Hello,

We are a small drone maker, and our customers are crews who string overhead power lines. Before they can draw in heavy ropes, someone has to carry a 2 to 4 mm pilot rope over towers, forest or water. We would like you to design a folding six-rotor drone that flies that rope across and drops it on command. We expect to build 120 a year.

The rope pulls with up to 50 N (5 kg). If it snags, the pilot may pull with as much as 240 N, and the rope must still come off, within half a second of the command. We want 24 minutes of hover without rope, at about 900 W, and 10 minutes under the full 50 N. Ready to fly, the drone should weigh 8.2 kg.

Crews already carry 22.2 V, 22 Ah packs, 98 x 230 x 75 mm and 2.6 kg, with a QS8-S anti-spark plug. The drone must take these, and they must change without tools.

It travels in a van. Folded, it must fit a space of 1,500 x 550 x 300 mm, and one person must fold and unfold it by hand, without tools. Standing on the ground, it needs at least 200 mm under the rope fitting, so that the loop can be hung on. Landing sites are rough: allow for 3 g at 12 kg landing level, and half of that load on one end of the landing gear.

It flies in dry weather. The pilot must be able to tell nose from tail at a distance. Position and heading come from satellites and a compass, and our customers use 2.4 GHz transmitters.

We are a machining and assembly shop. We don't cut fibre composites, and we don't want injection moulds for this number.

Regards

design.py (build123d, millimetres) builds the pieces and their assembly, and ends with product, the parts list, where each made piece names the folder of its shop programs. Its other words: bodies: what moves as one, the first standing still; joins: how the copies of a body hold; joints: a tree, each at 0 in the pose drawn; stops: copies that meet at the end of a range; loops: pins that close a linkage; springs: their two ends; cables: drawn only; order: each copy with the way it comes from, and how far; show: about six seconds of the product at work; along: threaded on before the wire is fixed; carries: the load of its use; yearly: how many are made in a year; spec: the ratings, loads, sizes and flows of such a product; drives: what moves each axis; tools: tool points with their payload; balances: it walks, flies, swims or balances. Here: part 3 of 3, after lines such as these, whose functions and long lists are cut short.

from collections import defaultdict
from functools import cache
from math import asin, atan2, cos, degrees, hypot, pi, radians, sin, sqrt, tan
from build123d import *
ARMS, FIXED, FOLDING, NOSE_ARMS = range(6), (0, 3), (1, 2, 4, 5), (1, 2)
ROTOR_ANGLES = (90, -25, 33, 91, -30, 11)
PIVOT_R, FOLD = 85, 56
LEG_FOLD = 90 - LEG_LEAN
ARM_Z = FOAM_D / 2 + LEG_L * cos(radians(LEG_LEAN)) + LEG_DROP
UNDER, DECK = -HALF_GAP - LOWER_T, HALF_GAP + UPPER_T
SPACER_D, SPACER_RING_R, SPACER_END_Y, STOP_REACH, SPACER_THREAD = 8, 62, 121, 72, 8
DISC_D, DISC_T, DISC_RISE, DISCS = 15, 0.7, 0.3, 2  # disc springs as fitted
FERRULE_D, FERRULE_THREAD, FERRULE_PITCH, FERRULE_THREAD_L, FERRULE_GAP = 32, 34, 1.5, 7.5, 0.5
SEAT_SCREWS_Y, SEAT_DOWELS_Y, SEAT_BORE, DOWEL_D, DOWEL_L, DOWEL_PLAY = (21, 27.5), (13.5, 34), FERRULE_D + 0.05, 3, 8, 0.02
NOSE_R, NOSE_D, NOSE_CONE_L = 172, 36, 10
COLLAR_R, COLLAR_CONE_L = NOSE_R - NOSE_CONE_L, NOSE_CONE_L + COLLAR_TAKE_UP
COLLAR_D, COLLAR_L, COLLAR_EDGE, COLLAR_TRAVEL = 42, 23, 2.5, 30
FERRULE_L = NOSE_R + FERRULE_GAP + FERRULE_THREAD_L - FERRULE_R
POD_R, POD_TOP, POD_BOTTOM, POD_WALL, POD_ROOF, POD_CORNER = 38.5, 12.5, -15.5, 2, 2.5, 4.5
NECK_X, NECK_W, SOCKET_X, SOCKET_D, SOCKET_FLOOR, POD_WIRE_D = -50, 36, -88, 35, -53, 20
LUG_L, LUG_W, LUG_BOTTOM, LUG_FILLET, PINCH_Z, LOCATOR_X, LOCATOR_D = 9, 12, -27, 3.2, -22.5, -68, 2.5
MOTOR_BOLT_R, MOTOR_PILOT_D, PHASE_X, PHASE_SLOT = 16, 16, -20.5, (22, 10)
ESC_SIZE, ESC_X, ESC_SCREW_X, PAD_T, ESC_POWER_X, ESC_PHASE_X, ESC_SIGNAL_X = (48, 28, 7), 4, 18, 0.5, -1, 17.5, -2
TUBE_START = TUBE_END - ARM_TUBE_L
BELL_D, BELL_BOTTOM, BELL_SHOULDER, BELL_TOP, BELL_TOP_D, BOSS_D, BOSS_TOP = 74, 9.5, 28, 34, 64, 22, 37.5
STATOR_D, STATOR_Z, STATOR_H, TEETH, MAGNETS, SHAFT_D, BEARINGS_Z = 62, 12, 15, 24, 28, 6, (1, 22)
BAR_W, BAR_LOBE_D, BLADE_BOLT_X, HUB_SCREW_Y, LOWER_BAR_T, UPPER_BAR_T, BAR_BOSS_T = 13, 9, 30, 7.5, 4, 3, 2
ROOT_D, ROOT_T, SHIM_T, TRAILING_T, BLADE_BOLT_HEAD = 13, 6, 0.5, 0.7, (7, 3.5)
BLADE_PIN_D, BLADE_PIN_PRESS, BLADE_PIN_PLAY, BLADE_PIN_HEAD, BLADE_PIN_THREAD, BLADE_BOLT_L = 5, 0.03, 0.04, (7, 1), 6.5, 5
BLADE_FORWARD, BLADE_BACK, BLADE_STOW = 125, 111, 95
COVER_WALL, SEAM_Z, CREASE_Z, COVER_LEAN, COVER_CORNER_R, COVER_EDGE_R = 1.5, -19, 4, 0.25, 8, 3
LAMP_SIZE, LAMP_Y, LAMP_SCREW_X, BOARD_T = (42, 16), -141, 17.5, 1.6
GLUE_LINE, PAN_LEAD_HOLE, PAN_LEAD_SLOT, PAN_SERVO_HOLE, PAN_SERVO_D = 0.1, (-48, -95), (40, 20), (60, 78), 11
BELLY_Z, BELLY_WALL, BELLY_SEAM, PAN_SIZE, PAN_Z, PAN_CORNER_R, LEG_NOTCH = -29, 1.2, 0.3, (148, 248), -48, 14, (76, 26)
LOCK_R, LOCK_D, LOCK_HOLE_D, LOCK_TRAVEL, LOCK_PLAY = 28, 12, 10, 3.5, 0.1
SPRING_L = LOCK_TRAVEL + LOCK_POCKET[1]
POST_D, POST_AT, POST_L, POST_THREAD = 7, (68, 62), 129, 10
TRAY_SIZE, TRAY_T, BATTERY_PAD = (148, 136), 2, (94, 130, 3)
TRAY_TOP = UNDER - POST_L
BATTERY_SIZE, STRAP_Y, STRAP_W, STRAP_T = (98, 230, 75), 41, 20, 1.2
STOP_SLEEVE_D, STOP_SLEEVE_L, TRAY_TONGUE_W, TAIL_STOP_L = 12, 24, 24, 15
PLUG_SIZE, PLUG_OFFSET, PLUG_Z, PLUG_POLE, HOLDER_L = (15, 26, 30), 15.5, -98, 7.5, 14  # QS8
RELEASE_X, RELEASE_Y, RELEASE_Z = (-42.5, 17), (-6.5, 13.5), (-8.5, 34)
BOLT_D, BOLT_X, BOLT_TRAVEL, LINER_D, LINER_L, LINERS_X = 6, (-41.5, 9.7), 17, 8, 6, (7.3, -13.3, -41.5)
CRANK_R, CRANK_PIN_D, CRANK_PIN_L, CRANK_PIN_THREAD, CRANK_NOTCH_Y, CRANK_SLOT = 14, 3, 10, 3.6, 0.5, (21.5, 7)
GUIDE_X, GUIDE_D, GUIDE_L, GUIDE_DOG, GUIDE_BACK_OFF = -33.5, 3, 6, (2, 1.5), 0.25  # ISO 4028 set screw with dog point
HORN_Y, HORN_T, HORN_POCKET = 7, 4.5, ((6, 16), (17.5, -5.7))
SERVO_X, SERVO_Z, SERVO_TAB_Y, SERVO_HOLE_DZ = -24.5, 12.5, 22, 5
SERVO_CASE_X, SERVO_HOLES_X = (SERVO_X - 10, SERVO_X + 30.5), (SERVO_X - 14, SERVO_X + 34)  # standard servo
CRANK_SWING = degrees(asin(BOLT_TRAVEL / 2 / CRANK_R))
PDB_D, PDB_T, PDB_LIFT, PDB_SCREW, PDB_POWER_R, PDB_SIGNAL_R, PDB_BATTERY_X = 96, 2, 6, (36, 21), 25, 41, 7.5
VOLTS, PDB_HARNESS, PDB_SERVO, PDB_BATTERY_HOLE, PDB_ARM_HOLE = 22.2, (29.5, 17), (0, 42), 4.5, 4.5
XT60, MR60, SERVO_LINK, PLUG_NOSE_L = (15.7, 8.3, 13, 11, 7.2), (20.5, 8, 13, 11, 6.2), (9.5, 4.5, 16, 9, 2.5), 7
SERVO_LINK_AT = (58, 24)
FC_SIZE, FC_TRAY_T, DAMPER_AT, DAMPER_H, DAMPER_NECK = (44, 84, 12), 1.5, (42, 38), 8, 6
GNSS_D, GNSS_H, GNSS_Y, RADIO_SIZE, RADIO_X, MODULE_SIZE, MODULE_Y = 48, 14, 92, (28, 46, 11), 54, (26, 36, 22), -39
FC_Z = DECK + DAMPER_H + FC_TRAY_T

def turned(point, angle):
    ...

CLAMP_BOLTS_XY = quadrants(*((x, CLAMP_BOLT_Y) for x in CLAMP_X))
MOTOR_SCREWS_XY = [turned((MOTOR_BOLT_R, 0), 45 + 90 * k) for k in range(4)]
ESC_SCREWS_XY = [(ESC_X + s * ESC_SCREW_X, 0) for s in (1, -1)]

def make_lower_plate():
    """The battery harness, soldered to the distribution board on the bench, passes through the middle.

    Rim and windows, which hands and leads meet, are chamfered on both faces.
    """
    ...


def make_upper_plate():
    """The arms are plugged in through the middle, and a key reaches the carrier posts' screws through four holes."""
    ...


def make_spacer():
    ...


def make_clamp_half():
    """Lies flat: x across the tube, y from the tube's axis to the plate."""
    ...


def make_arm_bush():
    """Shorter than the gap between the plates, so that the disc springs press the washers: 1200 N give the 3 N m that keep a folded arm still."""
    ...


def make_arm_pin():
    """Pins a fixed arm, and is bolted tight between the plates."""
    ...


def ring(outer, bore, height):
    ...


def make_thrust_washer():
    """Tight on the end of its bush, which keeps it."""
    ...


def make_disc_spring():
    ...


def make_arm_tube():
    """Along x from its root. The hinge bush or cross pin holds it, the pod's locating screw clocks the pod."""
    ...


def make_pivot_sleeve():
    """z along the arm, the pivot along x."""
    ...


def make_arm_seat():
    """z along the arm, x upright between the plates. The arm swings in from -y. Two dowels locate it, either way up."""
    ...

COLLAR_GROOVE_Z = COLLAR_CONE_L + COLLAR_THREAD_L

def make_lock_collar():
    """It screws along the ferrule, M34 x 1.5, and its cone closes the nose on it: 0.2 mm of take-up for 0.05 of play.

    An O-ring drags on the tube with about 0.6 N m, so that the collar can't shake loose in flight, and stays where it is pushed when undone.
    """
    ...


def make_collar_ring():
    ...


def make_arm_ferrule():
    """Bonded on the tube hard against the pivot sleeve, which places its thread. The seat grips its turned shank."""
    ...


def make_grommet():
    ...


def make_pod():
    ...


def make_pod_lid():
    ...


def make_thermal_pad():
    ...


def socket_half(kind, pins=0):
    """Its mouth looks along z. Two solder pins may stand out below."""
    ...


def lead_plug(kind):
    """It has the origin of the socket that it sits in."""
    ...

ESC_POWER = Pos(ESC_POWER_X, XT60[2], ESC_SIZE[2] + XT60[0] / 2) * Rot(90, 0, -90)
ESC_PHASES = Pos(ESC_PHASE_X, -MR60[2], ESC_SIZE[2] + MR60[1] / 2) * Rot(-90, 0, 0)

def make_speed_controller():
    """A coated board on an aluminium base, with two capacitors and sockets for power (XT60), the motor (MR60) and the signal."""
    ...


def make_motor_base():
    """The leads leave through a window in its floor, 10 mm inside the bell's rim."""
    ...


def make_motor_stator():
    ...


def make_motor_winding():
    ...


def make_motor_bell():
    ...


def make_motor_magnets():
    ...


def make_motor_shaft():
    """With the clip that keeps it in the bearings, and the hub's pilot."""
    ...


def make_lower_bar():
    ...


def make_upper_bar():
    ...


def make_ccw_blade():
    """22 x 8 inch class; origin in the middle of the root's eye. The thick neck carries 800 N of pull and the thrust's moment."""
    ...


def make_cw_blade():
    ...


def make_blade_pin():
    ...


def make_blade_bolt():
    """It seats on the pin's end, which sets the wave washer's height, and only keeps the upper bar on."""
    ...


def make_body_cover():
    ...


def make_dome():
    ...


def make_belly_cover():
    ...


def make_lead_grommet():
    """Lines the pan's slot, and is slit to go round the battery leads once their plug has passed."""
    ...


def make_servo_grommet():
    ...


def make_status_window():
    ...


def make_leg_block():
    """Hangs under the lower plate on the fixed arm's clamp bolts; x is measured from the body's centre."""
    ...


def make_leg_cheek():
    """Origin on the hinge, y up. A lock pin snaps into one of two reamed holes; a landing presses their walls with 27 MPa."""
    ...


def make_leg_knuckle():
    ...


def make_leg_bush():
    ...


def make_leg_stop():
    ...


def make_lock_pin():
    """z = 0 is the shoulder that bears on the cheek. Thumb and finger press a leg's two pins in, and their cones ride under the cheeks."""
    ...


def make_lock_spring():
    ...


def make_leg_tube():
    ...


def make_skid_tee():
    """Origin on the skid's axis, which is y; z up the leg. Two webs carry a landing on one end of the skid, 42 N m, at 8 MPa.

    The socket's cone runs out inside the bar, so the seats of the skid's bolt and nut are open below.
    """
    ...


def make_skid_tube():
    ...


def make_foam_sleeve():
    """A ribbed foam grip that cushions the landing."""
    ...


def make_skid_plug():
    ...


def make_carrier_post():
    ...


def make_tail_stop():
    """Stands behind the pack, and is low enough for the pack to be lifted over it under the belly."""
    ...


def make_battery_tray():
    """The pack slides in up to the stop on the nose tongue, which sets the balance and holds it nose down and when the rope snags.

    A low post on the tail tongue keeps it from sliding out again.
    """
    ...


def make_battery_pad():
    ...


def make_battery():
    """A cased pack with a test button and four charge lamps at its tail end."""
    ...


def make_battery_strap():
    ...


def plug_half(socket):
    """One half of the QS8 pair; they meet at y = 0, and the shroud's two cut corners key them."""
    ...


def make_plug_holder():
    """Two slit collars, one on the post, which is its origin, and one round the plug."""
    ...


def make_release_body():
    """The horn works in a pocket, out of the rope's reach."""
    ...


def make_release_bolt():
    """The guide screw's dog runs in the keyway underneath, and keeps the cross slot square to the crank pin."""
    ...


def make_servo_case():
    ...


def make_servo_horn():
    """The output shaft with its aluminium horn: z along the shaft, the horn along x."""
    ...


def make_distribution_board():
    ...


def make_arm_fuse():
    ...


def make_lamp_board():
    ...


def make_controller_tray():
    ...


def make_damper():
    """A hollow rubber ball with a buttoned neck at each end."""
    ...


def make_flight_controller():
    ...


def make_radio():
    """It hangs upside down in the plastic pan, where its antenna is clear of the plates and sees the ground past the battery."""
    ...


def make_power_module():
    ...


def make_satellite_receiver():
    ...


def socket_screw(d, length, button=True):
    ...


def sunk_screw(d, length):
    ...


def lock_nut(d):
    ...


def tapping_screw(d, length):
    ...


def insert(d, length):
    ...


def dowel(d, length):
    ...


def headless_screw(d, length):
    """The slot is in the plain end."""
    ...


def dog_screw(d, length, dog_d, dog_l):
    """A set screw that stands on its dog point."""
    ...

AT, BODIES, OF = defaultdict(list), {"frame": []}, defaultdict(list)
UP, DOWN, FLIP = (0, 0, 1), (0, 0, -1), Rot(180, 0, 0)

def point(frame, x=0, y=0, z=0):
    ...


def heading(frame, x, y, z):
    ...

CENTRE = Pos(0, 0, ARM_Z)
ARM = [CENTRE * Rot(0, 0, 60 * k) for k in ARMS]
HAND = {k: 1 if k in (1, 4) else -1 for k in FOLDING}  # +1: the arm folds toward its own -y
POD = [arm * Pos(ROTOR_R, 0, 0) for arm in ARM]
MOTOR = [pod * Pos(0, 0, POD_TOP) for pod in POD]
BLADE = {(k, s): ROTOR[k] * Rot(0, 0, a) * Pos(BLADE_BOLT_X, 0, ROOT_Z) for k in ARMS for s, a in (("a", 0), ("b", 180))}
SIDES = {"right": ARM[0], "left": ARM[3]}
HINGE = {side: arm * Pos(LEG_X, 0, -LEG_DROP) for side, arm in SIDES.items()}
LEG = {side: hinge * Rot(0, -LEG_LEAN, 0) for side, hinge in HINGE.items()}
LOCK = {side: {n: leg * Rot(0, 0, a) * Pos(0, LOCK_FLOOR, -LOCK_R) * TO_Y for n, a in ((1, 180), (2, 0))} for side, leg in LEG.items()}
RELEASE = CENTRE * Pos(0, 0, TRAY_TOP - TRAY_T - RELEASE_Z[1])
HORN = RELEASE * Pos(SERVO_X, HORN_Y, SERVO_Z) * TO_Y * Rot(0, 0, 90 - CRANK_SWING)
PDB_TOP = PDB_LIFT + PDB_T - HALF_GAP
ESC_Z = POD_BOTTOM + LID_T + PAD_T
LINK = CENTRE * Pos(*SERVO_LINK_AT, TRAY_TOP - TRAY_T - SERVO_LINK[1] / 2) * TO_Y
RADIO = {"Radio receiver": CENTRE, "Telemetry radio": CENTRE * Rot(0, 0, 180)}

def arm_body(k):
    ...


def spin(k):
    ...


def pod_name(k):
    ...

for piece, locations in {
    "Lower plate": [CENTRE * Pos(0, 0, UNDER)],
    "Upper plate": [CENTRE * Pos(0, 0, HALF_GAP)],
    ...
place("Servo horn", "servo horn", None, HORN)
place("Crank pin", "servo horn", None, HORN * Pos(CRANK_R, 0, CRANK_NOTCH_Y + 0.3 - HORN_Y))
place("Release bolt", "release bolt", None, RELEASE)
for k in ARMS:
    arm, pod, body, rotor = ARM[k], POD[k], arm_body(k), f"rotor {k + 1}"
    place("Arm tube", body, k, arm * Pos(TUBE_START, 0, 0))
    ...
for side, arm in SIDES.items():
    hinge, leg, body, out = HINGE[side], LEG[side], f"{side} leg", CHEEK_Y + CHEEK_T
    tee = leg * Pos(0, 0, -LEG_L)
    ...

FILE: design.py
if __name__ == "__main__":
    assembly = Compound(children=[
        *[at * make_lower_plate() for at in AT["Lower plate"]],  # Lower plate
        *[at * make_upper_plate() for at in AT["Upper plate"]],  # Upper plate
        *[at * make_spacer() for at in AT["Spacer"]],  # Spacer
        *[at * socket_screw(3, 8) for at in AT["Lower frame screw"]],  # Lower frame screw
        *[at * socket_screw(3, 8) for at in AT["Upper frame screw"]],  # Upper frame screw
        *[at * make_clamp_half() for at in AT["Clamp half"]],  # Clamp half
        *[at * socket_screw(3, 50, False) for at in AT["Clamp bolt"]],  # Clamp bolt
        *[at * lock_nut(3) for at in AT["Clamp nut"]],  # Clamp nut
        *[at * make_arm_bush() for at in AT["Arm bush"]],  # Arm bush
        *[at * make_arm_pin() for at in AT["Arm pin"]],  # Arm pin
        *[at * socket_screw(5, 55) for at in AT["Arm bolt"]],  # Arm bolt
        *[at * lock_nut(5) for at in AT["Arm nut"]],  # Arm nut
        *[at * make_disc_spring() for at in AT["Disc spring"]],  # Disc spring
        *[at * make_thrust_washer() for at in AT["Thrust washer"]],  # Thrust washer
        *[at * make_arm_seat() for at in AT["Arm seat"]],  # Arm seat
        *[at * dowel(DOWEL_D, DOWEL_L) for at in AT["Seat dowel"]],  # Seat dowel
        *[at * make_pivot_sleeve() for at in AT["Pivot sleeve"]],  # Pivot sleeve
        *[at * make_arm_ferrule() for at in AT["Arm ferrule"]],  # Arm ferrule
        *[at * make_lock_collar() for at in AT["Lock collar"]],  # Lock collar
        *[at * make_collar_ring() for at in AT["Collar ring"]],  # Collar ring
        *[at * make_arm_tube() for at in AT["Arm tube"]],  # Arm tube
        *[at * make_grommet() for at in AT["Grommet"]],  # Grommet
        *[at * make_pod() for at in AT["Pod"]],  # Pod
        *[at * make_pod() for at in AT["Nose pod"]],  # Nose pod
        *[at * socket_screw(3, 12, False) for at in AT["Pinch screw"]],  # Pinch screw
        *[at * socket_screw(LOCATOR_D, 4) for at in AT["Locating screw"]],  # Locating screw
        *[at * make_pod_lid() for at in AT["Pod lid"]],  # Pod lid
        *[at * socket_screw(2.5, 6) for at in AT["Lid screw"]],  # Lid screw
        *[at * make_thermal_pad() for at in AT["Thermal pad"]],  # Thermal pad
        *[at * make_speed_controller() for at in AT["Speed controller"]],  # Speed controller
        *[at * lead_plug(XT60) for at in AT["Controller plug"]],  # Controller plug
        *[at * lead_plug(MR60) for at in AT["Motor plug"]],  # Motor plug
        *[at * socket_screw(2.5, 6) for at in AT["Controller screw"]],  # Controller screw
        *[at * socket_screw(4, 8) for at in AT["Motor screw"]],  # Motor screw
        *[at * make_motor_base() for at in AT["Motor base"]],  # Motor base
        *[at * make_motor_stator() for at in AT["Motor stator"]],  # Motor stator
        *[at * make_motor_winding() for at in AT["Motor winding"]],  # Motor winding
        *[at * make_motor_bell() for at in AT["Motor bell"]],  # Motor bell
        *[at * make_motor_magnets() for at in AT["Motor magnets"]],  # Motor magnets
        *[at * make_motor_shaft() for at in AT["Motor shaft"]],  # Motor shaft
        *[at * ring(15, 9, 5) for at in AT["Motor bearing outer ring"]],  # Motor bearing outer ring
        *[at * ring(8.9, SHAFT_D, 5) for at in AT["Motor bearing inner ring"]],  # Motor bearing inner ring
        *[at * make_lower_bar() for at in AT["CW lower bar"]],  # CW lower bar
        *[at * make_lower_bar() for at in AT["CCW lower bar"]],  # CCW lower bar
        *[at * make_upper_bar() for at in AT["CW upper bar"]],  # CW upper bar
        *[at * make_upper_bar() for at in AT["CCW upper bar"]],  # CCW upper bar
        *[at * socket_screw(3, 10, False) for at in AT["Hub screw"]],  # Hub screw
        *[at * make_blade_pin() for at in AT["Blade pin"]],  # Blade pin
        *[at * make_cw_blade() for at in AT["CW blade"]],  # CW blade
        *[at * make_ccw_blade() for at in AT["CCW blade"]],  # CCW blade
        *[at * ring(10, 5.1, SHIM_T) for at in AT["Blade shim"]],  # Blade shim
        *[at * ring(10, 5.3, SHIM_T) for at in AT["Blade wave washer"]],  # Blade wave washer
        *[at * make_blade_bolt() for at in AT["Blade bolt"]],  # Blade bolt
        *[at * make_body_cover() for at in AT["Body cover"]],  # Body cover
        *[at * make_dome() for at in AT["Dome"]],  # Dome
        *[at * make_belly_cover() for at in AT["Belly cover"]],  # Belly cover
        *[at * make_lead_grommet() for at in AT["Lead grommet"]],  # Lead grommet
        *[at * make_servo_grommet() for at in AT["Servo grommet"]],  # Servo grommet
        *[at * insert(3, 6) for at in AT["Cover insert"]],  # Cover insert
        *[at * socket_screw(3, 12) for at in AT["Cover screw"]],  # Cover screw
        *[at * make_status_window() for at in AT["Status window"]],  # Status window
        *[at * make_lamp_board() for at in AT["Lamp board"]],  # Lamp board
        *[at * tapping_screw(2.2, 6.5) for at in AT["Lamp screw"]],  # Lamp screw
        *[at * make_leg_block() for at in AT["Leg block"]],  # Leg block
        *[at * make_leg_cheek() for at in AT["Leg cheek"]],  # Leg cheek
        *[at * socket_screw(4, 35) for at in AT["Cheek bolt"]],  # Cheek bolt
        *[at * lock_nut(4) for at in AT["Cheek nut"]],  # Cheek nut
        *[at * make_leg_stop() for at in AT["Leg stop"]],  # Leg stop
        *[at * socket_screw(3, 8) for at in AT["Stop screw"]],  # Stop screw
        *[at * make_leg_bush() for at in AT["Leg bush"]],  # Leg bush
        *[at * socket_screw(5, 40) for at in AT["Leg bolt"]],  # Leg bolt
        *[at * lock_nut(5) for at in AT["Leg nut"]],  # Leg nut
        *[at * make_leg_knuckle() for at in AT["Leg knuckle"]],  # Leg knuckle
        *[at * make_lock_spring() for at in AT["Lock spring"]],  # Lock spring
        *[at * make_lock_pin() for at in AT["Lock pin"]],  # Lock pin
        *[at * make_leg_tube() for at in AT["Leg tube"]],  # Leg tube
        *[at * socket_screw(3, 40, False) for at in AT["Cross bolt"]],  # Cross bolt
        *[at * lock_nut(3) for at in AT["Cross nut"]],  # Cross nut
        *[at * make_skid_tee() for at in AT["Skid tee"]],  # Skid tee
        *[at * socket_screw(3, 16) for at in AT["Tee pinch bolt"]],  # Tee pinch bolt
        *[at * socket_screw(3, 25) for at in AT["Skid bolt"]],  # Skid bolt
        *[at * lock_nut(3) for at in AT["Tee nut"]],  # Tee nut
        *[at * make_skid_tube() for at in AT["Skid tube"]],  # Skid tube
        *[at * make_foam_sleeve() for at in AT["Foam sleeve"]],  # Foam sleeve
        *[at * make_skid_plug() for at in AT["Skid plug"]],  # Skid plug
        *[at * make_carrier_post() for at in AT["Carrier post"]],  # Carrier post
        *[at * socket_screw(4, 10) for at in AT["Post screw"]],  # Post screw
        *[at * socket_screw(4, 10) for at in AT["Tray screw"]],  # Tray screw
        *[at * make_battery_tray() for at in AT["Battery tray"]],  # Battery tray
        *[at * make_leg_stop() for at in AT["Battery stop"]],  # Battery stop
        *[at * make_tail_stop() for at in AT["Tail stop"]],  # Tail stop
        *[at * ring(STOP_SLEEVE_D, SPACER_D - 0.5, STOP_SLEEVE_L) for at in AT["Stop sleeve"]],  # Stop sleeve
        *[at * make_battery_pad() for at in AT["Battery pad"]],  # Battery pad
        *[at * make_battery() for at in AT["Battery"]],  # Battery
        *[at * make_battery_strap() for at in AT["Battery strap"]],  # Battery strap
        *[at * make_plug_holder() for at in AT["Plug holder"]],  # Plug holder
        *[at * socket_screw(3, 12) for at in AT["Holder bolt"]],  # Holder bolt
        *[at * lock_nut(3) for at in AT["Holder nut"]],  # Holder nut
        *[at * plug_half(True) for at in AT["Frame plug"]],  # Frame plug
        *[at * plug_half(False) for at in AT["Battery plug"]],  # Battery plug
        *[at * make_release_body() for at in AT["Release body"]],  # Release body
        *[at * ring(LINER_D, BOLT_D, LINER_L) for at in AT["Release liner"]],  # Release liner
        *[at * sunk_screw(3, 10) for at in AT["Release screw"]],  # Release screw
        *[at * make_release_bolt() for at in AT["Release bolt"]],  # Release bolt

        *[at * dog_screw(GUIDE_D, GUIDE_L, *GUIDE_DOG) for at in AT["Guide screw"]],  # Guide screw
        *[at * make_servo_case() for at in AT["Servo case"]],  # Servo case
        *[at * make_servo_horn() for at in AT["Servo horn"]],  # Servo horn
        *[at * headless_screw(CRANK_PIN_D, CRANK_PIN_L) for at in AT["Crank pin"]],  # Crank pin
        *[at * socket_screw(3, 10) for at in AT["Servo screw"]],  # Servo screw
        *[at * socket_half(SERVO_LINK) for at in AT["Servo socket"]],  # Servo socket
        *[at * lead_plug(SERVO_LINK) for at in AT["Servo plug"]],  # Servo plug
        *[at * make_distribution_board() for at in AT["Distribution board"]],  # Distribution board
        *[at * socket_half(XT60, PDB_T + 1.5) for at in AT["Arm socket"]],  # Arm socket
        *[at * lead_plug(XT60) for at in AT["Arm plug"]],  # Arm plug
        *[at * make_arm_fuse() for at in AT["Arm fuse"]],  # Arm fuse
        *[at * ring(6, 3.2, PDB_LIFT) for at in AT["Board spacer"]],  # Board spacer
        *[at * socket_screw(3, 16) for at in AT["Board screw"]],  # Board screw
        *[at * lock_nut(3) for at in AT["Board nut"]],  # Board nut
        *[at * make_power_module() for at in AT["Power module"]],  # Power module
        *[at * make_damper() for at in AT["Damper"]],  # Damper
        *[at * make_controller_tray() for at in AT["Controller tray"]],  # Controller tray
        *[at * make_flight_controller() for at in AT["Flight controller"]],  # Flight controller
        *[at * make_satellite_receiver() for at in AT["Satellite receiver"]],  # Satellite receiver
        *[at * make_radio() for at in AT["Radio receiver"]],  # Radio receiver
        *[at * make_radio() for at in AT["Telemetry radio"]],  # Telemetry radio
    ])


# ================================================================ the product
BLACK, RED, CARBON, GLOSS = "#1b1c1e anodised aluminium", "#c4162e anodised aluminium", "#2a2c30 anodised aluminium", "#0e0f12 gloss paint"
YELLOW, ORANGE = "#e8c020 plastic", "#e59a18 plastic"
BAR, SHEET, STEEL = "aluminium 6061-T6", "aluminium 7075-T6", "stainless steel 303"
OUTRUNNER = "brushless outrunner motor 6215, 24N28P, 320 rpm/V, 22.2 V, 25 A 550 W continuous"
SERVO = "standard metal-gear servo 7.4 V 6 A 4.8 N m with horn"
BLADES = "folding propeller blade 22 x 8 {}, carbon-filled nylon, sold in balanced pairs matched to 0.05 g"


def made(folder, material, finish, **more):
    return {"folder": folder, "material": material, "finish": finish, **more}


def unit(name, finish, material, grams, **more):
    return {"bought": name, "finish": finish, "material": material, "grams": grams, **more}


def thread(male, d, pitch, start, end):
    return {"male": male, "d": d, "pitch": pitch, "from": list(start), "to": list(end)}


def standard(name, *pieces):
    return {piece: {"bought": name, "finish": "blackened steel"} for piece in pieces}


PIECES = {
    "Lower plate": made("lower_plate", SHEET, CARBON),
    "Upper plate": made("upper_plate", SHEET, CARBON),
    "Spacer": made("spacer", BAR, BLACK),
    "Clamp half": made("clamp_half", BAR, BLACK),
    "Arm bush": made("arm_bush", STEEL, "stainless steel"),
    "Arm pin": made("arm_pin", STEEL, "stainless steel"),
    "Thrust washer": made("thrust_washer", "acetal (POM)", "white plastic"),
    "Arm seat": made("arm_seat", BAR, BLACK),
    "Pivot sleeve": made("pivot_sleeve", BAR, BLACK),
    "Arm ferrule": made("arm_ferrule", BAR, BLACK, threads=[thread(True, FERRULE_THREAD, FERRULE_PITCH, (0, 0, FERRULE_L), (0, 0, FERRULE_L - FERRULE_THREAD_L))]),
    "Lock collar": made("lock_collar", BAR, BLACK, threads=[thread(False, FERRULE_THREAD, FERRULE_PITCH, (0, 0, COLLAR_CONE_L), (0, 0, COLLAR_GROOVE_Z))]),
    "Arm tube": made("arm_tube", BAR, CARBON),
    "Pod": made("pod", BAR, BLACK),
    "Nose pod": made("pod", BAR, RED),
    "Pod lid": made("pod_lid", "aluminium 5052-H32", BLACK),
    "Thermal pad": made("thermal_pad", "silicone", "grey silicone"),
    "CW lower bar": made("lower_bar", SHEET, RED),
    "CCW lower bar": made("lower_bar", SHEET, BLACK),
    "CW upper bar": made("upper_bar", SHEET, RED),
    "CCW upper bar": made("upper_bar", SHEET, BLACK),
    "Blade pin": made("blade_pin", STEEL, "stainless steel"),
    "Body cover": made("body_cover", "PA12", GLOSS),
    "Dome": made("dome", "ABS", GLOSS),
    "Belly cover": made("belly_cover", "PA12", GLOSS),
    "Status window": made("status_window", "acrylic", "#e6d9bc plastic"),
    "Lamp board": made("lamp_board", "FR4", "green plastic"),
    "Leg block": made("leg_block", BAR, BLACK),
    "Leg cheek": made("leg_cheek", SHEET, CARBON),
    "Leg stop": made("leg_stop", BAR, BLACK),
    "Leg bush": made("leg_bush", STEEL, "stainless steel"),
    "Leg knuckle": made("leg_knuckle", BAR, BLACK),
    "Lock spring": made("lock_spring", "stainless steel 304", "stainless steel"),
    "Lock pin": made("lock_pin", STEEL, "stainless steel"),
    "Leg tube": made("leg_tube", BAR, CARBON),
    "Skid tee": made("skid_tee", "PA12", "#222326 plastic"),
    "Skid tube": made("skid_tube", BAR, CARBON),
    "Foam sleeve": made("foam_sleeve", "foam", "black foam"),
    "Carrier post": made("carrier_post", BAR, BLACK),
    "Battery tray": made("battery_tray", SHEET, CARBON),
    "Battery stop": made("leg_stop", BAR, BLACK),
    "Tail stop": made("tail_stop", BAR, BLACK),
    "Battery pad": made("battery_pad", "foam", "black foam"),
    "Plug holder": made("plug_holder", "PA12", "#222326 plastic"),
    "Release body": made("release_body", BAR, BLACK),
    "Release bolt": made("release_bolt", STEEL, "stainless steel"),
    "Distribution board": made("distribution_board", "FR4", "blue plastic"),
    "Controller tray": made("controller_tray", SHEET, CARBON),
    "Motor base": unit(OUTRUNNER, BLACK, BAR, 32, threads=[thread(False, 4, 0.7, (x, y, 0), (x, y, 7)) for x, y in MOTOR_SCREWS_XY]),
    "Motor stator": unit(OUTRUNNER, "grey steel", "electrical steel M270-35A", 77),
    "Motor winding": unit(OUTRUNNER, "copper", "copper", 48),
    "Motor bell": unit(OUTRUNNER, BLACK, BAR, 45, threads=[thread(False, 3, 0.5, (0, y, BOSS_TOP), (0, y, BOSS_TOP - 7.5)) for y in (HUB_SCREW_Y, -HUB_SCREW_Y)]),
    "Motor magnets": unit(OUTRUNNER, "nickel", "steel", 41),
    "Motor shaft": unit(OUTRUNNER, "steel", "steel", 8),
    "Motor bearing outer ring": unit(OUTRUNNER, "steel", "bearing steel 100Cr6", 2.7),
    "Motor bearing inner ring": unit(OUTRUNNER, "steel", "bearing steel 100Cr6", 1.3),
    "Speed controller": unit("brushless speed controller 22.2 V 60 A with XT60 and MR60 sockets", "green plastic", "aluminium", 45,
                             threads=[thread(False, 2.5, 0.45, (x, y, 0), (x, y, 6)) for x, y in ESC_SCREWS_XY]),
    "Controller plug": unit("XT60 connector 30 A, 60 A peak, female", YELLOW, "PA6", 3.3),
    "Motor plug": unit("MR60 three-pole connector 30 A, 60 A peak, male", YELLOW, "PA6", 3.5),
    "Arm socket": unit("XT60 board connector 30 A, 60 A peak, female", YELLOW, "PA6", 3.3),
    "Arm plug": unit("XT60 connector 30 A, 60 A peak, male", YELLOW, "PA6", 3.3),
    "Arm fuse": unit("surface-mount fuse 60 A 60 V DC", "white plastic", "PA6", 0.8),
    "Servo socket": unit("keyed three-pole in-line connector 8 A, male", "black plastic", "PA6", 0.6),
    "Servo plug": unit("keyed three-pole in-line connector 8 A, female", "black plastic", "PA6", 0.4),
    **{f"{sense} blade": unit(BLADES.format(sense), "#38393c plastic", "PA6", 21.5) for sense in ("CW", "CCW")},
    "Disc spring": unit("disc spring 15 x 5.2 x 0.7, 1.25 high free, 600 N at 1.0", "blackened steel", "spring steel", 0.85),
    "Release liner": unit("steel-backed PTFE-lined plain bush 6 x 8 x 6", "grey steel", "PTFE", 1),
    "Grommet": unit("rubber tube grommet 28 x 20", "black rubber", "rubber EPDM", 2),
    "Lead grommet": unit("slit rubber cable grommet for a 40 x 20 slot", "black rubber", "rubber EPDM", 2),
    "Servo grommet": unit("slit rubber cable grommet 11 x 3", "black rubber", "rubber EPDM", 0.5),
    "Blade bolt": unit("socket screw M3 x 5 with a 7 mm head, grade 12.9, brass plated", "brass", "alloy steel 42CrMo4", 1.2,
                       threads=[thread(True, 3, 0.5, (0, 0, 0), (0, 0, -BLADE_BOLT_L))]),
    "Blade shim": unit("brass shim washer 5 x 10 x 0.5", "brass", "brass C260", 0.3),
    "Blade wave washer": unit("wave spring washer 5.3 x 10, 1.2 high free, 45 N at 0.5", "brass", "phosphor bronze", 0.1),
    "Skid plug": unit("ribbed end plug for tube 16 x 1", "black plastic", "LDPE", 2),
    "Battery": unit("lithium polymer battery 6S 22.2 V 22 Ah 25C, cased, with protection board and thermistor", "#17181b plastic", "ABS", 2600),
    "Stop sleeve": unit("rubber sleeve 7.5 x 12 x 24", "black rubber", "rubber EPDM", 2),
    "Battery strap": unit("hook-and-loop strap 20 x 500", "black fabric", "fabric", 10),
    "Frame plug": unit("QS8 battery connector 150 A, 300 A for 10 s, male", ORANGE, "PA6", 15),
    "Battery plug": unit("QS8-S anti-spark battery connector 150 A, 300 A for 10 s, female", ORANGE, "PA6", 15),
    "Servo case": unit(SERVO, "black plastic", "ABS", 70),
    "Servo horn": unit(SERVO, "aluminium", "aluminium", 5, threads=[thread(False, CRANK_PIN_D, 0.5, (CRANK_R, 0, 0), (CRANK_R, 0, HORN_T))]),
    "Power module": unit("Hall current sensor and 5 V 3 A power module, 22.2 V 300 A", "black plastic", "ABS", 45),
    "Flight controller": unit("flight controller 5 V 2.5 W with gyroscopes, accelerometers and barometer", "#d8d8d8 plastic", "ABS", 35),
    "Satellite receiver": unit("satellite receiver with compass 5 V", "black plastic", "ABS", 32),
    "Radio receiver": unit("2.4 GHz radio receiver 5 V with rod antenna", "black plastic", "ABS", 18),
    "Telemetry radio": unit("915 MHz telemetry radio 5 V with rod antenna", "black plastic", "ABS", 25),
    "Damper": unit("rubber damping ball for 6 mm holes", "blue rubber", "silicone", 1),
    "Board spacer": unit("nylon spacer 6 x 3.2 x 6", "white plastic", "PA6", 0.2),
    "Collar ring": {"bought": "ORING 30x2.5"},
    "Seat dowel": {"bought": "ISO2338 3x8"},
    "Cover insert": {"bought": "INSERT M3x6"},
    "Crank pin": unit("ISO 2342 headless screw with shank M3 x 10, 45H", "blackened steel", "alloy steel 42CrMo4", 0.5,
                      threads=[thread(True, CRANK_PIN_D, 0.5, (0, 0, CRANK_PIN_L - CRANK_PIN_THREAD), (0, 0, CRANK_PIN_L))]),
    "Guide screw": unit("ISO 4028 set screw with dog point M3 x 6, 45H, with nylon thread-locking patch to DIN 267-28", "blackened steel", "alloy steel 42CrMo4", 0.2,
                        threads=[thread(True, GUIDE_D, 0.5, (0, 0, GUIDE_L), (0, 0, GUIDE_DOG[1]))]),
    **standard("ISO7380 M2.5x6", "Lid screw", "Controller screw"),
    **standard("ISO7380 M3x8", "Lower frame screw", "Upper frame screw", "Stop screw"),
    **standard("ISO7380 M3x10", "Servo screw"),
    **standard("ISO7380 M3x12", "Cover screw", "Holder bolt"),
    **standard("ISO7380 M3x16", "Tee pinch bolt", "Board screw"),
    **standard("ISO7380 M3x25", "Skid bolt"),
    **standard("ISO4762 M3x40", "Cross bolt"),
    **standard("ISO7380 M4x8", "Motor screw"),
    **standard("ISO7380 M4x10", "Post screw", "Tray screw"),
    **standard("ISO10642 M3x10", "Release screw"),
    **standard("ISO7380 M4x35", "Cheek bolt"),
    **standard("ISO7380 M5x40", "Leg bolt"),
    **standard("ISO7380 M5x55", "Arm bolt"),
    **standard("ISO4762 M3x10", "Hub screw"),
    **standard("ISO4762 M3x12", "Pinch screw"),
    **standard("ISO4762 M3x50", "Clamp bolt"),
    **standard("ISO7380 M2.5x4", "Locating screw"),
    **standard("TAPPING 2.2x6.5", "Lamp screw"),
    **standard("ISO10511 M3", "Clamp nut", "Cross nut", "Tee nut", "Board nut", "Holder nut"),
    **standard("ISO10511 M4", "Cheek nut"),
    **standard("ISO7040 M5", "Arm nut", "Leg nut"),
}


def one(piece, of=None, index=0):
    return OF[piece, of][index]


def hinge(name, on, frame, axis, **more):
    return {"name": name, "type": "hinge", "on": on, "moves": name, "at": point(frame), "axis": heading(frame, *axis), **more}


def stowed(k):
    """The hub square to its arm, and both blades folded inward."""
    turn = (90 - ROTOR_ANGLES[k] + 60 * k + 180) % 360 - 180
    return {f"rotor {k + 1}": turn, f"blade {k + 1}a": BLADE_STOW, f"blade {k + 1}b": -BLADE_STOW}


COLLAR_TURN = 360 * COLLAR_TRAVEL / FERRULE_PITCH
JOINS, JOINTS, STOPS, DRIVES, SPRINGS = [], [], [], [], []
for k in ARMS:
    n, tube = k + 1, one("Arm tube", k)
    JOINS += [[tube, one(pod_name(k), k), "clamp"], *([tube, grommet, "press"] for grommet in OF["Grommet", k]),
              *([pin, one(f"{spin(k)} lower bar", k), "press"] for pin in OF["Blade pin", k])]
    if k in FOLDING:
        JOINS += [[tube, one("Pivot sleeve", k), "glue"], [tube, one("Arm ferrule", k), "glue"],
                  *([pin, one("Arm seat", k), "press"] for pin in OF["Seat dowel", k]), *([washer, one("Arm bush", k), "press"] for washer in OF["Thrust washer", k])]
        JOINTS.append(hinge(f"arm {n}", "frame", ARM[k] * Pos(PIVOT_R, 0, 0), (0, 0, -HAND[k]), range=[0, FOLD],
                            after={f"collar {n}": COLLAR_TURN, **stowed(k), **stowed(0 if k in (1, 5) else 3)},
                            holds_by=[one("Lock collar", k), one("Arm seat", k)]))
        JOINTS.append(hinge(f"collar {n}", f"arm {n}", ARM[k] * Pos(NOSE_R, 0, 0), (1, 0, 0), type="screw", pitch=FERRULE_PITCH, range=[0, COLLAR_TURN], comes_out=True,
                            holds_by=[one("Collar ring", k), tube]))
        STOPS += [{"joint": f"arm {n}", "at": 0, "between": [one("Arm ferrule", k), one("Arm seat", k)]},
                  {"joint": f"arm {n}", "at": FOLD, "between": [one("Arm ferrule", k), one("Spacer", None, 6 + FOLDING.index(k))]},
                  {"joint": f"collar {n}", "at": 0, "between": [one("Lock collar", k), one("Arm seat", k)]}]
    else:
        JOINS += [[tube, half, "clamp"] for half in OF["Clamp half", k]]
    JOINTS.append(hinge(f"rotor {n}", arm_body(k), MOTOR[k], UP))
    # 320 rpm/V is 0.03 N m/A: 25 A rated, 40 A peak. The propeller takes 0.42 to 0.45 N m hovering, 0.63 to 0.68 with the full payload, and 1.12 for 42 N at 5000 rpm
    DRIVES.append({"joint": f"rotor {n}", "by": [one("Motor stator", k), one("Motor bell", k)], "rated": 0.75, "peak": 1.2, "speed": 30000})
    for i, s in enumerate("ab"):
        JOINTS.append(hinge(f"blade {n}{s}", f"rotor {n}", BLADE[k, s], UP, range=[-BLADE_BACK, BLADE_FORWARD] if spin(k) == "CCW" else [-BLADE_FORWARD, BLADE_BACK],
                            holds_by=[one("Blade wave washer", k, i), one(f"{spin(k)} blade", k, i)]))
for side in SIDES:
    leg, knuckle = f"{side} leg", one("Leg knuckle", side)
    JOINS += [[one("Leg tube", side), knuckle, "glue"], [one("Leg tube", side), one("Skid tee", side), "clamp"],
              *([one("Skid tube", side), end, "press"] for end in OF["Foam sleeve", side] + OF["Skid plug", side]),
              *([washer, one("Leg bush", side), "press"] for washer in OF["Thrust washer", side])]
    JOINTS.append(hinge(leg, "frame", HINGE[side], (0, -1, 0), range=[0, LEG_FOLD], after={f"{side} lock pin {n}": LOCK_TRAVEL for n in LOCK[side]}, lifted=True,
                        holds_by=[one("Lock pin", side), one("Leg cheek", side)]))
    STOPS += [{"joint": leg, "at": 0, "between": [knuckle, one("Leg stop", side)]}, {"joint": leg, "at": LEG_FOLD, "between": [knuckle, one("Leg block", side)]}]
    for n, lock in LOCK[side].items():
        slide, pin = f"{side} lock pin {n}", one("Lock pin", side, n - 1)
        JOINTS.append(hinge(slide, leg, lock, DOWN, type="slide", range=[0, LOCK_TRAVEL]))
        STOPS += [{"joint": slide, "at": 0, "between": [pin, one("Leg cheek", side, n - 1)]}, {"joint": slide, "at": LOCK_TRAVEL, "between": [pin, knuckle]}]
        SPRINGS.append({"copy": one("Lock spring", side, n - 1), "from": [leg, point(lock)], "to": [slide, point(lock, z=SPRING_L)]})
# The bolt's tip stands 2.4 mm in the far liner when shut, and behind the slot's wall when open.
# Drawing it takes half the rope's pull: 25 N at the rated 50 N, and 120 N when the rotors pull a snagged rope with 240 N; the servo gives 343 N.
# The guide screw is run in to the keyway's floor and backed off half a turn; its locking patch holds it there.
JOINTS += [hinge("servo horn", "frame", HORN, UP, range=[0, 2 * CRANK_SWING]),
           hinge("release bolt", "frame", RELEASE, (-1, 0, 0), type="slide", range=[0, BOLT_TRAVEL])]
DRIVES.append({"joint": "servo horn", "by": ["Servo case-1", "Servo horn-1"], "rated": 1.9, "peak": 4.8, "speed": 400})
JOINS += [["Dome-1", "Body cover-1", "glue"], ["Status window-1", "Body cover-1", "glue"], ["Frame plug-1", "Plug holder-1", "clamp"],
          ["Plug holder-1", "Carrier post-3", "clamp"], ["Stop sleeve-1", "Battery stop-1", "press"], *([liner, "Release body-1", "press"] for liner in OF["Release liner", None]),
          *([part, "Distribution board-1", "solder"] for part in OF["Arm socket", None] + OF["Arm fuse", None])]
JOINS += [["Battery pad-1", "Battery tray-1", "glue"], ["Power module-1", "Lower plate-1", "glue"], ["Flight controller-1", "Controller tray-1", "glue"],
          ["Satellite receiver-1", "Upper plate-1", "glue"], ["Servo socket-1", "Battery tray-1", "glue"], *([f"{radio}-1", "Lower plate-1", "glue"] for radio in RADIO)]
# The plugs hold by their sprung contacts and part by hand
JOINS += [["Battery plug-1", "Frame plug-1", "press"], ["Servo plug-1", "Servo socket-1", "press"], *([one("Arm plug", None, k), one("Arm socket", None, k), "press"] for k in ARMS),
          *([one(plug, k), one("Speed controller", k), "press"] for k in ARMS for plug in ("Controller plug", "Motor plug"))]
# The knurled inserts are melted in
JOINS += [[name, "Body cover-1", "press"] for name in OF["Cover insert", None]]
# Rubber lips are buttoned through their holes
JOINS += [["Lead grommet-1", "Belly cover-1", "snap"], ["Servo grommet-1", "Belly cover-1", "snap"],
          *([name, plate, "snap"] for name in OF["Damper", None] for plate in ("Upper plate-1", "Controller tray-1"))]
# The straps close by hook and loop
JOINS += [[name, held, "tie"] for name in OF["Battery strap", None] for held in ("Battery-1", "Battery tray-1")]


# ---------------------------------------------------------------- order of assembly
def put(piece, way, travel, of=None, pick=slice(None), **more):
    return {"put": OF[piece, of][pick], "from": list(way), "travel": travel, **more}


def start(piece, of=None):
    return {"put": OF[piece, of][:1]}


def group(name, steps, way, travel, **more):
    return [{"group": name, "steps": steps}, {"put": [f"@{name}"], "from": list(way), "travel": travel, **more}]


def back(way):
    return [-v for v in way]


FIRST, SECOND, AFT, FORE, AHEAD, LEFT = slice(0, 1), slice(1, 2), (0, -1, 0), (0, 1, 0), (1, 0, 0), (-1, 0, 0)
OUT = [heading(arm, 1, 0, 0) for arm in ARM]


def tube_steps(k):
    """The arm's lead, with a plug on each end, is drawn through the tube before the bush or pin crosses it."""
    steps = [start("Arm tube", k), put("Grommet", back(OUT[k]), 10, k, FIRST), put("Grommet", OUT[k], 10, k, SECOND)]
    if k in FIXED:
        return [put("Clamp half", UP, 50, k, slice(0, 2)), *group(f"tube {k + 1}", steps, UP, 60), put("Clamp half", UP, 30, k, slice(2, 4)), put("Arm pin", UP, 45, k)]
    steps += [put("Pivot sleeve", back(OUT[k]), 50, k), put("Arm bush", UP, 45, k), put("Thrust washer", DOWN, 10, k, FIRST), put("Thrust washer", UP, 10, k, SECOND),
              put("Arm ferrule", OUT[k], 470, k)]
    return group(f"tube {k + 1}", steps, UP, 60, turn={"at": point(ARM[k], PIVOT_R), "axis": [0, 0, -HAND[k]], "angle": 35})


def pod_steps(k):
    """The leads are long enough to be plugged in while the lid hangs 30 mm below the pod."""
    motor = [name for (piece, of), names in OF.items() if of == k and PIECES[piece].get("bought") == OUTRUNNER for name in names]
    across = heading(ARM[k], 0, 1, 0)
    collar = group(f"lock {k + 1}", [start("Lock collar", k), put("Collar ring", back(OUT[k]), 25, k)], OUT[k], 430) if k in FOLDING else []
    pod = [start(pod_name(k), k), {"put": motor, "from": UP, "travel": 20}, put("Motor screw", DOWN, 40, k)]
    lid = [start("Pod lid", k), put("Thermal pad", UP, 10, k), put("Speed controller", UP, 10, k), put("Controller screw", DOWN, 10, k),
           put("Controller plug", back(across), 20, k), put("Motor plug", across, 20, k)]
    return [*collar, *group(f"pod {k + 1}", pod, OUT[k], 45), put("Locating screw", UP, 10, k), put("Pinch screw", across, 30, k),
            *group(f"lid {k + 1}", lid, DOWN, 30), put("Lid screw", DOWN, 20, k)]


def propeller_steps(k):
    """Everything is stacked on the two blade pins."""
    return [*group(f"hub {k + 1}", [start(f"{spin(k)} lower bar", k), put("Blade pin", DOWN, 20, k)], UP, 20),
            *(put(piece, UP, 20, k) for piece in ("Hub screw", "Blade shim", f"{spin(k)} blade", "Blade wave washer", f"{spin(k)} upper bar", "Blade bolt"))]


def leg_steps(side):
    x, y, z = (heading(LEG[side], *axis) for axis in ((1, 0, 0), (0, 1, 0), (0, 0, 1)))
    skid = [start("Skid tee", side), put("Skid tube", y, 280, side), put("Skid bolt", back(x), 35, side), put("Tee nut", x, 15, side, SECOND),
            *(put(piece, way, 140, side, pick) for piece in ("Foam sleeve", "Skid plug") for way, pick in ((y, FIRST), (back(y), SECOND))),
            put("Leg tube", z, 60, side), put("Cross bolt", back(x), 45, side, SECOND), put("Cross nut", x, 15, side, SECOND),
            put("Tee pinch bolt", x, 30, side), put("Tee nut", back(x), 20, side, FIRST),
            put("Leg knuckle", z, 40, side), put("Cross bolt", back(x), 45, side, FIRST), put("Cross nut", x, 15, side, FIRST),
            put("Leg bush", y, 30, side), put("Thrust washer", back(y), 15, side, FIRST), put("Thrust washer", y, 15, side, SECOND),
            *(put(piece, way, 30, side, pick) for piece in ("Lock spring", "Lock pin") for way, pick in ((back(y), FIRST), (y, SECOND))),
            put("Leg cheek", y, 25, side, SECOND), put("Leg block", back(y), 45, side), put("Leg stop", back(y), 35, side), put("Leg cheek", back(y), 25, side, FIRST),
            put("Cheek bolt", back(y), 40, side), put("Cheek nut", y, 20, side), put("Leg bolt", back(y), 45, side), put("Leg nut", y, 20, side),
            put("Stop screw", back(y), 20, side, FIRST), put("Stop screw", y, 20, side, SECOND)]
    return group(f"{side} landing gear", skid, DOWN, 140)


ORDER = [
    start("Lower plate"), put("Spacer", UP, 10),
    *(step for k in FOLDING for step in group(f"seat {k + 1}", [start("Arm seat", k), put("Seat dowel", DOWN, 15, k)], UP, 45)), put("Lower frame screw", DOWN, 15),
    put("Board spacer", UP, 45), *group("power board", [start("Distribution board"), put("Arm socket", UP, 10), put("Arm fuse", UP, 10)], UP, 40), put("Board screw", UP, 50), put("Board nut", DOWN, 15),
    put("Carrier post", DOWN, 20), put("Post screw", UP, 55), put("Power module", DOWN, 140),
    *(step for k in ARMS for step in tube_steps(k)), put("Upper plate", UP, 10), put("Upper frame screw", UP, 15), put("Arm bolt", UP, 60),
    *(put("Disc spring", DOWN, 140, None, slice(len(FOLDING) * n, len(FOLDING) * (n + 1))) for n in range(DISCS)), put("Arm nut", DOWN, 140),
    *(step for side in SIDES for step in leg_steps(side)), put("Clamp bolt", UP, 55),
    *({"put": [name for name, (_, y) in zip(OF["Clamp nut", None], CLAMP_BOLTS_XY) if y * side > 0], "path": [[0, 0, -10], [0, 20 * side, 0], [0, 0, -130]]} for side in (1, -1)),
    *(step for k in ARMS for step in pod_steps(k)),
    put("Arm plug", UP, 30), put("Damper", UP, 10), put("Controller tray", UP, 10), put("Flight controller", UP, 10),
    put("Satellite receiver", UP, 30), put("Radio receiver", DOWN, 140), put("Telemetry radio", DOWN, 140),
    *group("top cover", [start("Body cover"), put("Cover insert", DOWN, 15), put("Status window", AFT, 10), put("Lamp board", FORE, 20),
                         put("Lamp screw", FORE, 20), put("Dome", UP, 20)], UP, 90),
    *group("bottom cover", [start("Belly cover"), put("Lead grommet", DOWN, 10), put("Servo grommet", DOWN, 10)], DOWN, 140), put("Cover screw", DOWN, 40),
    *group("plug mount", [start("Plug holder"), put("Frame plug", FORE, 35), put("Holder bolt", LEFT, 20, None, SECOND), put("Holder nut", AHEAD, 15, None, SECOND)], DOWN, 80),
    put("Holder bolt", AFT, 20, None, FIRST), put("Holder nut", FORE, 15, None, FIRST),
    *group("rope release", [start("Release body"), put("Release liner", LEFT, 40, None, SECOND), put("Release liner", LEFT, 15, None, slice(2, 3)),
                            put("Release liner", AHEAD, 15, None, FIRST), put("Release bolt", LEFT, 60), put("Guide screw", DOWN, 15),
                            *group("servo", [{"put": ["Servo case-1", "Servo horn-1"]}, put("Crank pin", AFT, 15)], FORE, 30), put("Servo screw", FORE, 40),
                            put("Battery tray", UP, 10), put("Release screw", UP, 15), put("Battery pad", UP, 10), put("Battery stop", UP, 10), put("Tail stop", UP, 10), put("Stop screw", DOWN, 15),
                            put("Stop sleeve", UP, 30), put("Servo socket", DOWN, 10)], DOWN, 40),
    put("Tray screw", DOWN, 20), put("Servo plug", FORE, 35),
    {"put": OF["Battery", None], "path": [[0, 0, TAIL_STOP_L - BATTERY_PAD[2] + 1], [0, -280, 0]]}, {"put": OF["Battery strap", None], "in_place": "threaded"}, put("Battery plug", AFT, 70),
    *(step for k in ARMS for step in propeller_steps(k)),
]


# ---------------------------------------------------------------- electrics
# 22.2 V rail: battery (550 A) - 8 AWG - QS8 anti-spark plug (150 A, 300 A for 10 s), the only isolator - power module (300 A) - distribution board (240 A).
#   The pack's own protection board guards it; a fuse that could stop all motors in flight is not fitted.
#   From each of the board's six XT60 sockets, behind its own 60 A fuse, a twisted pair of 14 AWG (25 A, 40 A peak) runs through an arm to the XT60 socket of its 60 A speed controller.
#   Each motor's three phase wires end in an MR60 plug on that controller.
#   The motors have no brake or encoder: each controller senses its rotor from the winding voltage.
# 5 V avionics rail: power module (3 A) - flight controller - satellite receiver, radio receiver, telemetry radio and lamp board, one lead each.
# 7.4 V servo rail: fuse (4 A) - the distribution board's own regulator (8 A) - three-core lead - in-line plug under the battery tray - release servo (6 A at stall).
# Commands: flight controller - ribbon - distribution board - one signal pair through each arm, and the servo's lead. The radio's disarm command stops all motors.
def run(body, frame, *stations):
    return [[body, point(frame, *at), heading(frame, *way)] for at, way in stations]


def cable(d, colour, *runs):
    return {"d": d, "finish": f"{colour} silicone", "through": [station for stations in runs for station in stations]}


def twisted(phase):
    """One wire of a twisted pair, whose field then leaves the compass alone."""
    stations, rate = [], 2 * pi * PAIR_R / TWIST_PITCH
    for n in range(4 * TWISTS + 1):
        y, z = turned((1, 0), phase + 90 * n)
        stations.append(((TWIST_START + n * TWIST_PITCH / 4, PAIR_R * y - PAST_BUSH_Y, PAIR_R * z), (1, -rate * z, rate * y)))
    return stations


PAIR_R, PAST_BUSH_Y, TWIST_START, TWIST_PITCH, TWISTS, ARCH_R = 1.7, 6.2, 92, 65, 7, 10
ARM_PLUG_TOP, POWER_Z, PHASE_Z = PDB_TOP + XT60[2] + XT60[3], ESC_Z + ESC_POWER.position.Z, ESC_Z + ESC_PHASES.position.Z
CABLES = []
for k in ARMS:
    body = arm_body(k)
    # each lead rises from the board in an arch, which is its slack for folding, and lies in a loop in the pod
    for colour, s in (("red", 1), ("black", -1)):
        pole, z = s * XT60[4] / 2, -s * PAIR_R
        CABLES.append(cable(3.2, colour, run("frame", ARM[k], ((PDB_POWER_R, pole, ARM_PLUG_TOP), UP), ((PDB_POWER_R + ARCH_R, -z, ARM_PLUG_TOP + ARCH_R), AHEAD),
                                             ((47, -z - 1.5, 14), (1, -0.2, -1.2))),
                            run(body, ARM[k], ((TUBE_START + 3, -PAST_BUSH_Y, z), AHEAD), *twisted(-90 * s)),
                            run(body, POD[k], ((NECK_X, -PAST_BUSH_Y, z), AHEAD), ((-30, -12, (POWER_Z - pole + z) / 2), (1, -0.75, 0)),
                                ((ESC_POWER_X - ARCH_R, -XT60[3] - ARCH_R, POWER_Z - pole), AHEAD), ((ESC_POWER_X, -XT60[3], POWER_Z - pole), FORE))))
    CABLES.append(cable(2, "white", run("frame", ARM[k], ((PDB_SIGNAL_R, 0, PDB_TOP), UP), ((PDB_SIGNAL_R, 0, -4), UP), ((PDB_SIGNAL_R + 9, 4, 5), (1, 0.3, 0))),
                        run(body, ARM[k], ((TUBE_START + 3, PAST_BUSH_Y, 0), AHEAD), ((PIVOT_R + 15, PAST_BUSH_Y, 0), AHEAD)),
                        run(body, POD[k], ((SOCKET_X, 5, 0), AHEAD), ((NECK_X, 5, 0), AHEAD), ((-29, 14, -6), (1, 0.6, -0.4)),
                            ((ESC_SIGNAL_X - 9, 22, ESC_Z + 3.5), AHEAD), ((ESC_SIGNAL_X, ESC_SIZE[1] / 2 - 1, ESC_Z + 3.5), AFT))))
    # the phase wires drop straight through the motor's base, and loop round to their plug
    for n, colour in ((-1, "black"), (0, "red"), (1, "black")):
        x0, x1 = PHASE_X - 3.2 * n, ESC_PHASE_X + MR60[4] * n
        CABLES.append(cable(3, colour, run(body, POD[k], ((x0, 0, POD_TOP + STATOR_Z - 4), DOWN), ((x0, 0, 4 + ARCH_R), DOWN), ((x0, ARCH_R, 4), FORE),
                                           (((x0 + x1) / 2, 27 + 3.3 * n, 0.5), AHEAD), ((x1, MR60[3], PHASE_Z), AFT))))

PLUG_X, PLUG_Y = -POST_AT[0] - PLUG_OFFSET, -POST_AT[1] - HOLDER_L / 2 - 1
PLUG_AFT, PLUG_FORE, PACK_X = PLUG_Y - PLUG_SIZE[1] + 4, PLUG_Y + PLUG_SIZE[1], -BATTERY_SIZE[0] / 2
MODULE_Z, MODULE_ENDS = UNDER - 17, (MODULE_Y - MODULE_SIZE[1] / 2, MODULE_Y + MODULE_SIZE[1] / 2)
FC_X, FC_Y, FC_PORT_Z, LAMP_LEAD_Y, (SLOT_X, SLOT_Y) = FC_SIZE[0] / 2, FC_SIZE[1] / 2, FC_Z + FC_SIZE[2] / 2, LAMP_Y + BOARD_T + 2.1, PAN_LEAD_HOLE
LINK_X, LINK_Y, LINK_Z = *SERVO_LINK_AT, LINK.position.Z - ARM_Z
for frame in RADIO.values():
    CABLES.append(cable(2, "black", run("frame", frame, ((-RADIO_X, 1 - RADIO_SIZE[1] / 2, UNDER - RADIO_SIZE[2] / 2), AFT), ((-62, -35, -27), (-1, -0.2, 0)), ((-69.5, -35.5, -19), UP),
                                        ((-72, -35.5, DECK), UP), ((-62, -22, 32), (0.6, 0.9, 0.2)), ((1 - FC_X, 0, FC_PORT_Z), AHEAD))))

for d, colour, stations in (
    # battery to plug, plug to power module, power module to the board
    (6, "red", [((PACK_X, -108, -134), LEFT), ((-77, -119, -116), (-0.3, 0, 0.7)), ((PLUG_X, PLUG_AFT, PLUG_Z + PLUG_POLE), FORE)]),
    (6, "black", [((PACK_X, -100, -78), (-1, 0, -0.4)), ((-108, -96, -116), (-0.9, 0, -0.4)), ((-135, -108, -101), (0, -0.4, 0.7)), ((-108, -126, -90), (1, 0, -0.5)), ((PLUG_X, PLUG_AFT, PLUG_Z - PLUG_POLE), FORE)]),
    (6, "red", [((PLUG_X, PLUG_FORE, PLUG_Z + PLUG_POLE), FORE), ((-90, -24, -71), (-0.2, -0.1, 1.1)), ((-97, -46, -52), AFT), ((-97, -74, -54), (0, -1, -0.1)),
                ((-73, SLOT_Y - 3.2, -57), (1, 0, 0.1)), ((SLOT_X, SLOT_Y - 3.2, PAN_Z), (1, 0, 0.55)), ((-18, -93, MODULE_Z), (2, 1, 0)), ((PDB_BATTERY_X, MODULE_ENDS[0], MODULE_Z), FORE)]),
    (6, "black", [((PLUG_X, PLUG_FORE, PLUG_Z - PLUG_POLE), FORE), ((-98, -22, -90), (-0.6, 0, 0.8)), ((-106, -44, -64), (0.2, -1, 0.3)), ((-93, -74, -61), (0.5, -0.9, 0)),
                  ((-71, SLOT_Y + 3.2, -57), (1, -0.1, 0.15)), ((SLOT_X, SLOT_Y + 3.2, PAN_Z), (1, 0, 0.55)), ((-23, -86, MODULE_Z), (1.5, 1, 0)), ((-PDB_BATTERY_X, MODULE_ENDS[0], MODULE_Z), FORE)]),
    *((6, colour, [((x, MODULE_ENDS[1], MODULE_Z), FORE), ((x, 0, -17), UP), ((x, 0, PDB_TOP - PDB_T), UP)])
      for colour, x in (("red", PDB_BATTERY_X), ("black", -PDB_BATTERY_X))),
    # power module to flight controller, and flight controller to the board
    (2.5, "black", [((-MODULE_SIZE[0] / 2, MODULE_Y, MODULE_Z), LEFT), ((-58, -44, MODULE_Z), LEFT), ((-70, -44, -26), UP), ((-70, -44, -16), UP), ((-58, -40, 8), (0.8, 0.1, 0.5)),
                    ((-31, -PDB_HARNESS[1], DECK + 3), (-0.1, 0.2, 1.2)), ((1 - FC_X, -PDB_HARNESS[1], FC_PORT_Z), AHEAD)]),
    (1.5, "grey", [((*PDB_HARNESS, PDB_TOP), UP), ((*PDB_HARNESS, FC_PORT_Z - 9), UP), ((FC_X - 1, PDB_HARNESS[1], FC_PORT_Z), LEFT)]),
    # satellite receiver; the lamp's lead lies in a loop on the deck, so that it is plugged in with the cover lifted
    (2.5, "black", [((0, GNSS_Y - GNSS_D / 2, DECK + 7), AFT), ((0, FC_Y - 1, FC_PORT_Z), AFT)]),
    *((1, colour, [((x, LAMP_LEAD_Y, CREASE_Z + 4), UP), ((x, LAMP_LEAD_Y, DECK - 5), UP), ((x + 2, LAMP_LEAD_Y + 7.5, DECK + 2), (0.5, 1, 0)), ((14, -120, DECK + 3 + x), (1, 0.7, 0)),
                   ((42, -98, DECK + 3 + x), FORE), ((20, -82, DECK + 3 + x), LEFT), ((-30, -84, DECK + 3 + x), LEFT), ((-41, -72, DECK + 5 + x), FORE),
                   ((-22, -61, 31 + x), (1, 0, 0.25)), ((x, 1 - FC_Y, FC_PORT_Z), FORE)]) for colour, x in (("red", -1.8), ("green", -0.6), ("blue", 0.6), ("black", 1.8))),
    # release servo
    (2.5, "black", [((*PDB_SERVO, PDB_TOP), UP), ((8, 52, 2), (0.4, 1, 0)), ((8, 80, -20), (0, 0.5, -1)), ((30, 88, -36), AHEAD), ((*PAN_SERVO_HOLE, PAN_Z), DOWN),
                    ((*PAN_SERVO_HOLE, TRAY_TOP + 7), DOWN), ((LINK_X, 66, LINK_Z - 1), AFT), ((LINK_X, LINK_Y + SERVO_LINK[2] + SERVO_LINK[3], LINK_Z), AFT)]),
    (2.5, "black", [((LINK_X, LINK_Y, LINK_Z), AFT), ((45, 12, -158), (-1, 0, -0.3)), ((31, 28, -167), (-0.3, 1, -0.3)),
                    ((SERVO_CASE_X[1], 46, TRAY_TOP - TRAY_T - RELEASE_Z[1] + SERVO_Z), LEFT)]),
):
    CABLES.append(cable(d, colour, run("frame", CENTRE, *stations)))


def rotors(turns, **more):
    return {f"rotor {k + 1}": (1 if spin(k) == "CCW" else -1) * 360 * turns + more.get(f"rotor {k + 1}", 0) for k in ARMS}


LOCK_PINS = [f"{side} lock pin {n}" for side in SIDES for n in LOCK[side]]
STOWED = {joint: value for k in ARMS for joint, value in stowed(k).items()}
SHOW = [
    {"move": rotors(4), "seconds": 1.6, "steady": True},
    {"move": {**rotors(6), "servo horn": 2 * CRANK_SWING}, "seconds": 0.8, "steady": True},
    {"move": {**rotors(8, **STOWED), "servo horn": 0}, "seconds": 1},
    {"move": {**{joint: value for joint, value in STOWED.items() if joint.startswith("blade")}, **{f"collar {k + 1}": COLLAR_TURN for k in FOLDING},
              **dict.fromkeys(LOCK_PINS, LOCK_TRAVEL)}, "seconds": 1.2},
    {"move": {**{f"arm {k + 1}": FOLD for k in FOLDING}, **{f"{side} leg": LEG_FOLD for side in SIDES}}, "seconds": 1.6},
    {"move": dict.fromkeys(LOCK_PINS, 0), "seconds": 0.3},
]

# Full thrust on a fixed and a folding arm, a landing at 3 g with 12 kg, level and on one foam, and a snagged rope that trails level
LOADS = [*({"on": one("Motor base", k), "newtons": 45, "way": UP} for k in (0, 1)),
         {"on": one("Skid tube", "right"), "newtons": 180, "way": UP},
         {"on": one("Foam sleeve", "left"), "newtons": 180, "way": UP},
         {"on": "Release bolt-1", "newtons": 240, "way": AFT}]

product = {
    "name": "Folding hexacopter for power line stringing",
    "yearly": 120,
    "pieces": PIECES,
    "bodies": BODIES,
    "joins": JOINS,
    "joints": JOINTS,
    "stops": STOPS,
    "springs": SPRINGS,
    "loops": [{"between": ["release bolt", "servo horn"], "type": "slot", "at": point(HORN, CRANK_R), "axis": [0, 1, 0], "along": [0, 0, 1]}],
    "drives": DRIVES,
    "balances": True,
    "tools": [{"on": "Release body-1", "at": point(RELEASE), "payload_kg": 5}],
    "carries": [{"on": ["Release bolt-1"], "newtons": 50}],
    "cables": CABLES,
    "order": ORDER,
    "show": SHOW,
    "spec": {"grams": 8200, "volts": VOLTS, "watts": 900, "run_hours": 0.4,
             "work": [{"drive": "servo horn", "by": "motor", "out": "release bolt", "travel": BOLT_TRAVEL, "newtons": 120, "rated": 4800}],
             "loads": LOADS},
}
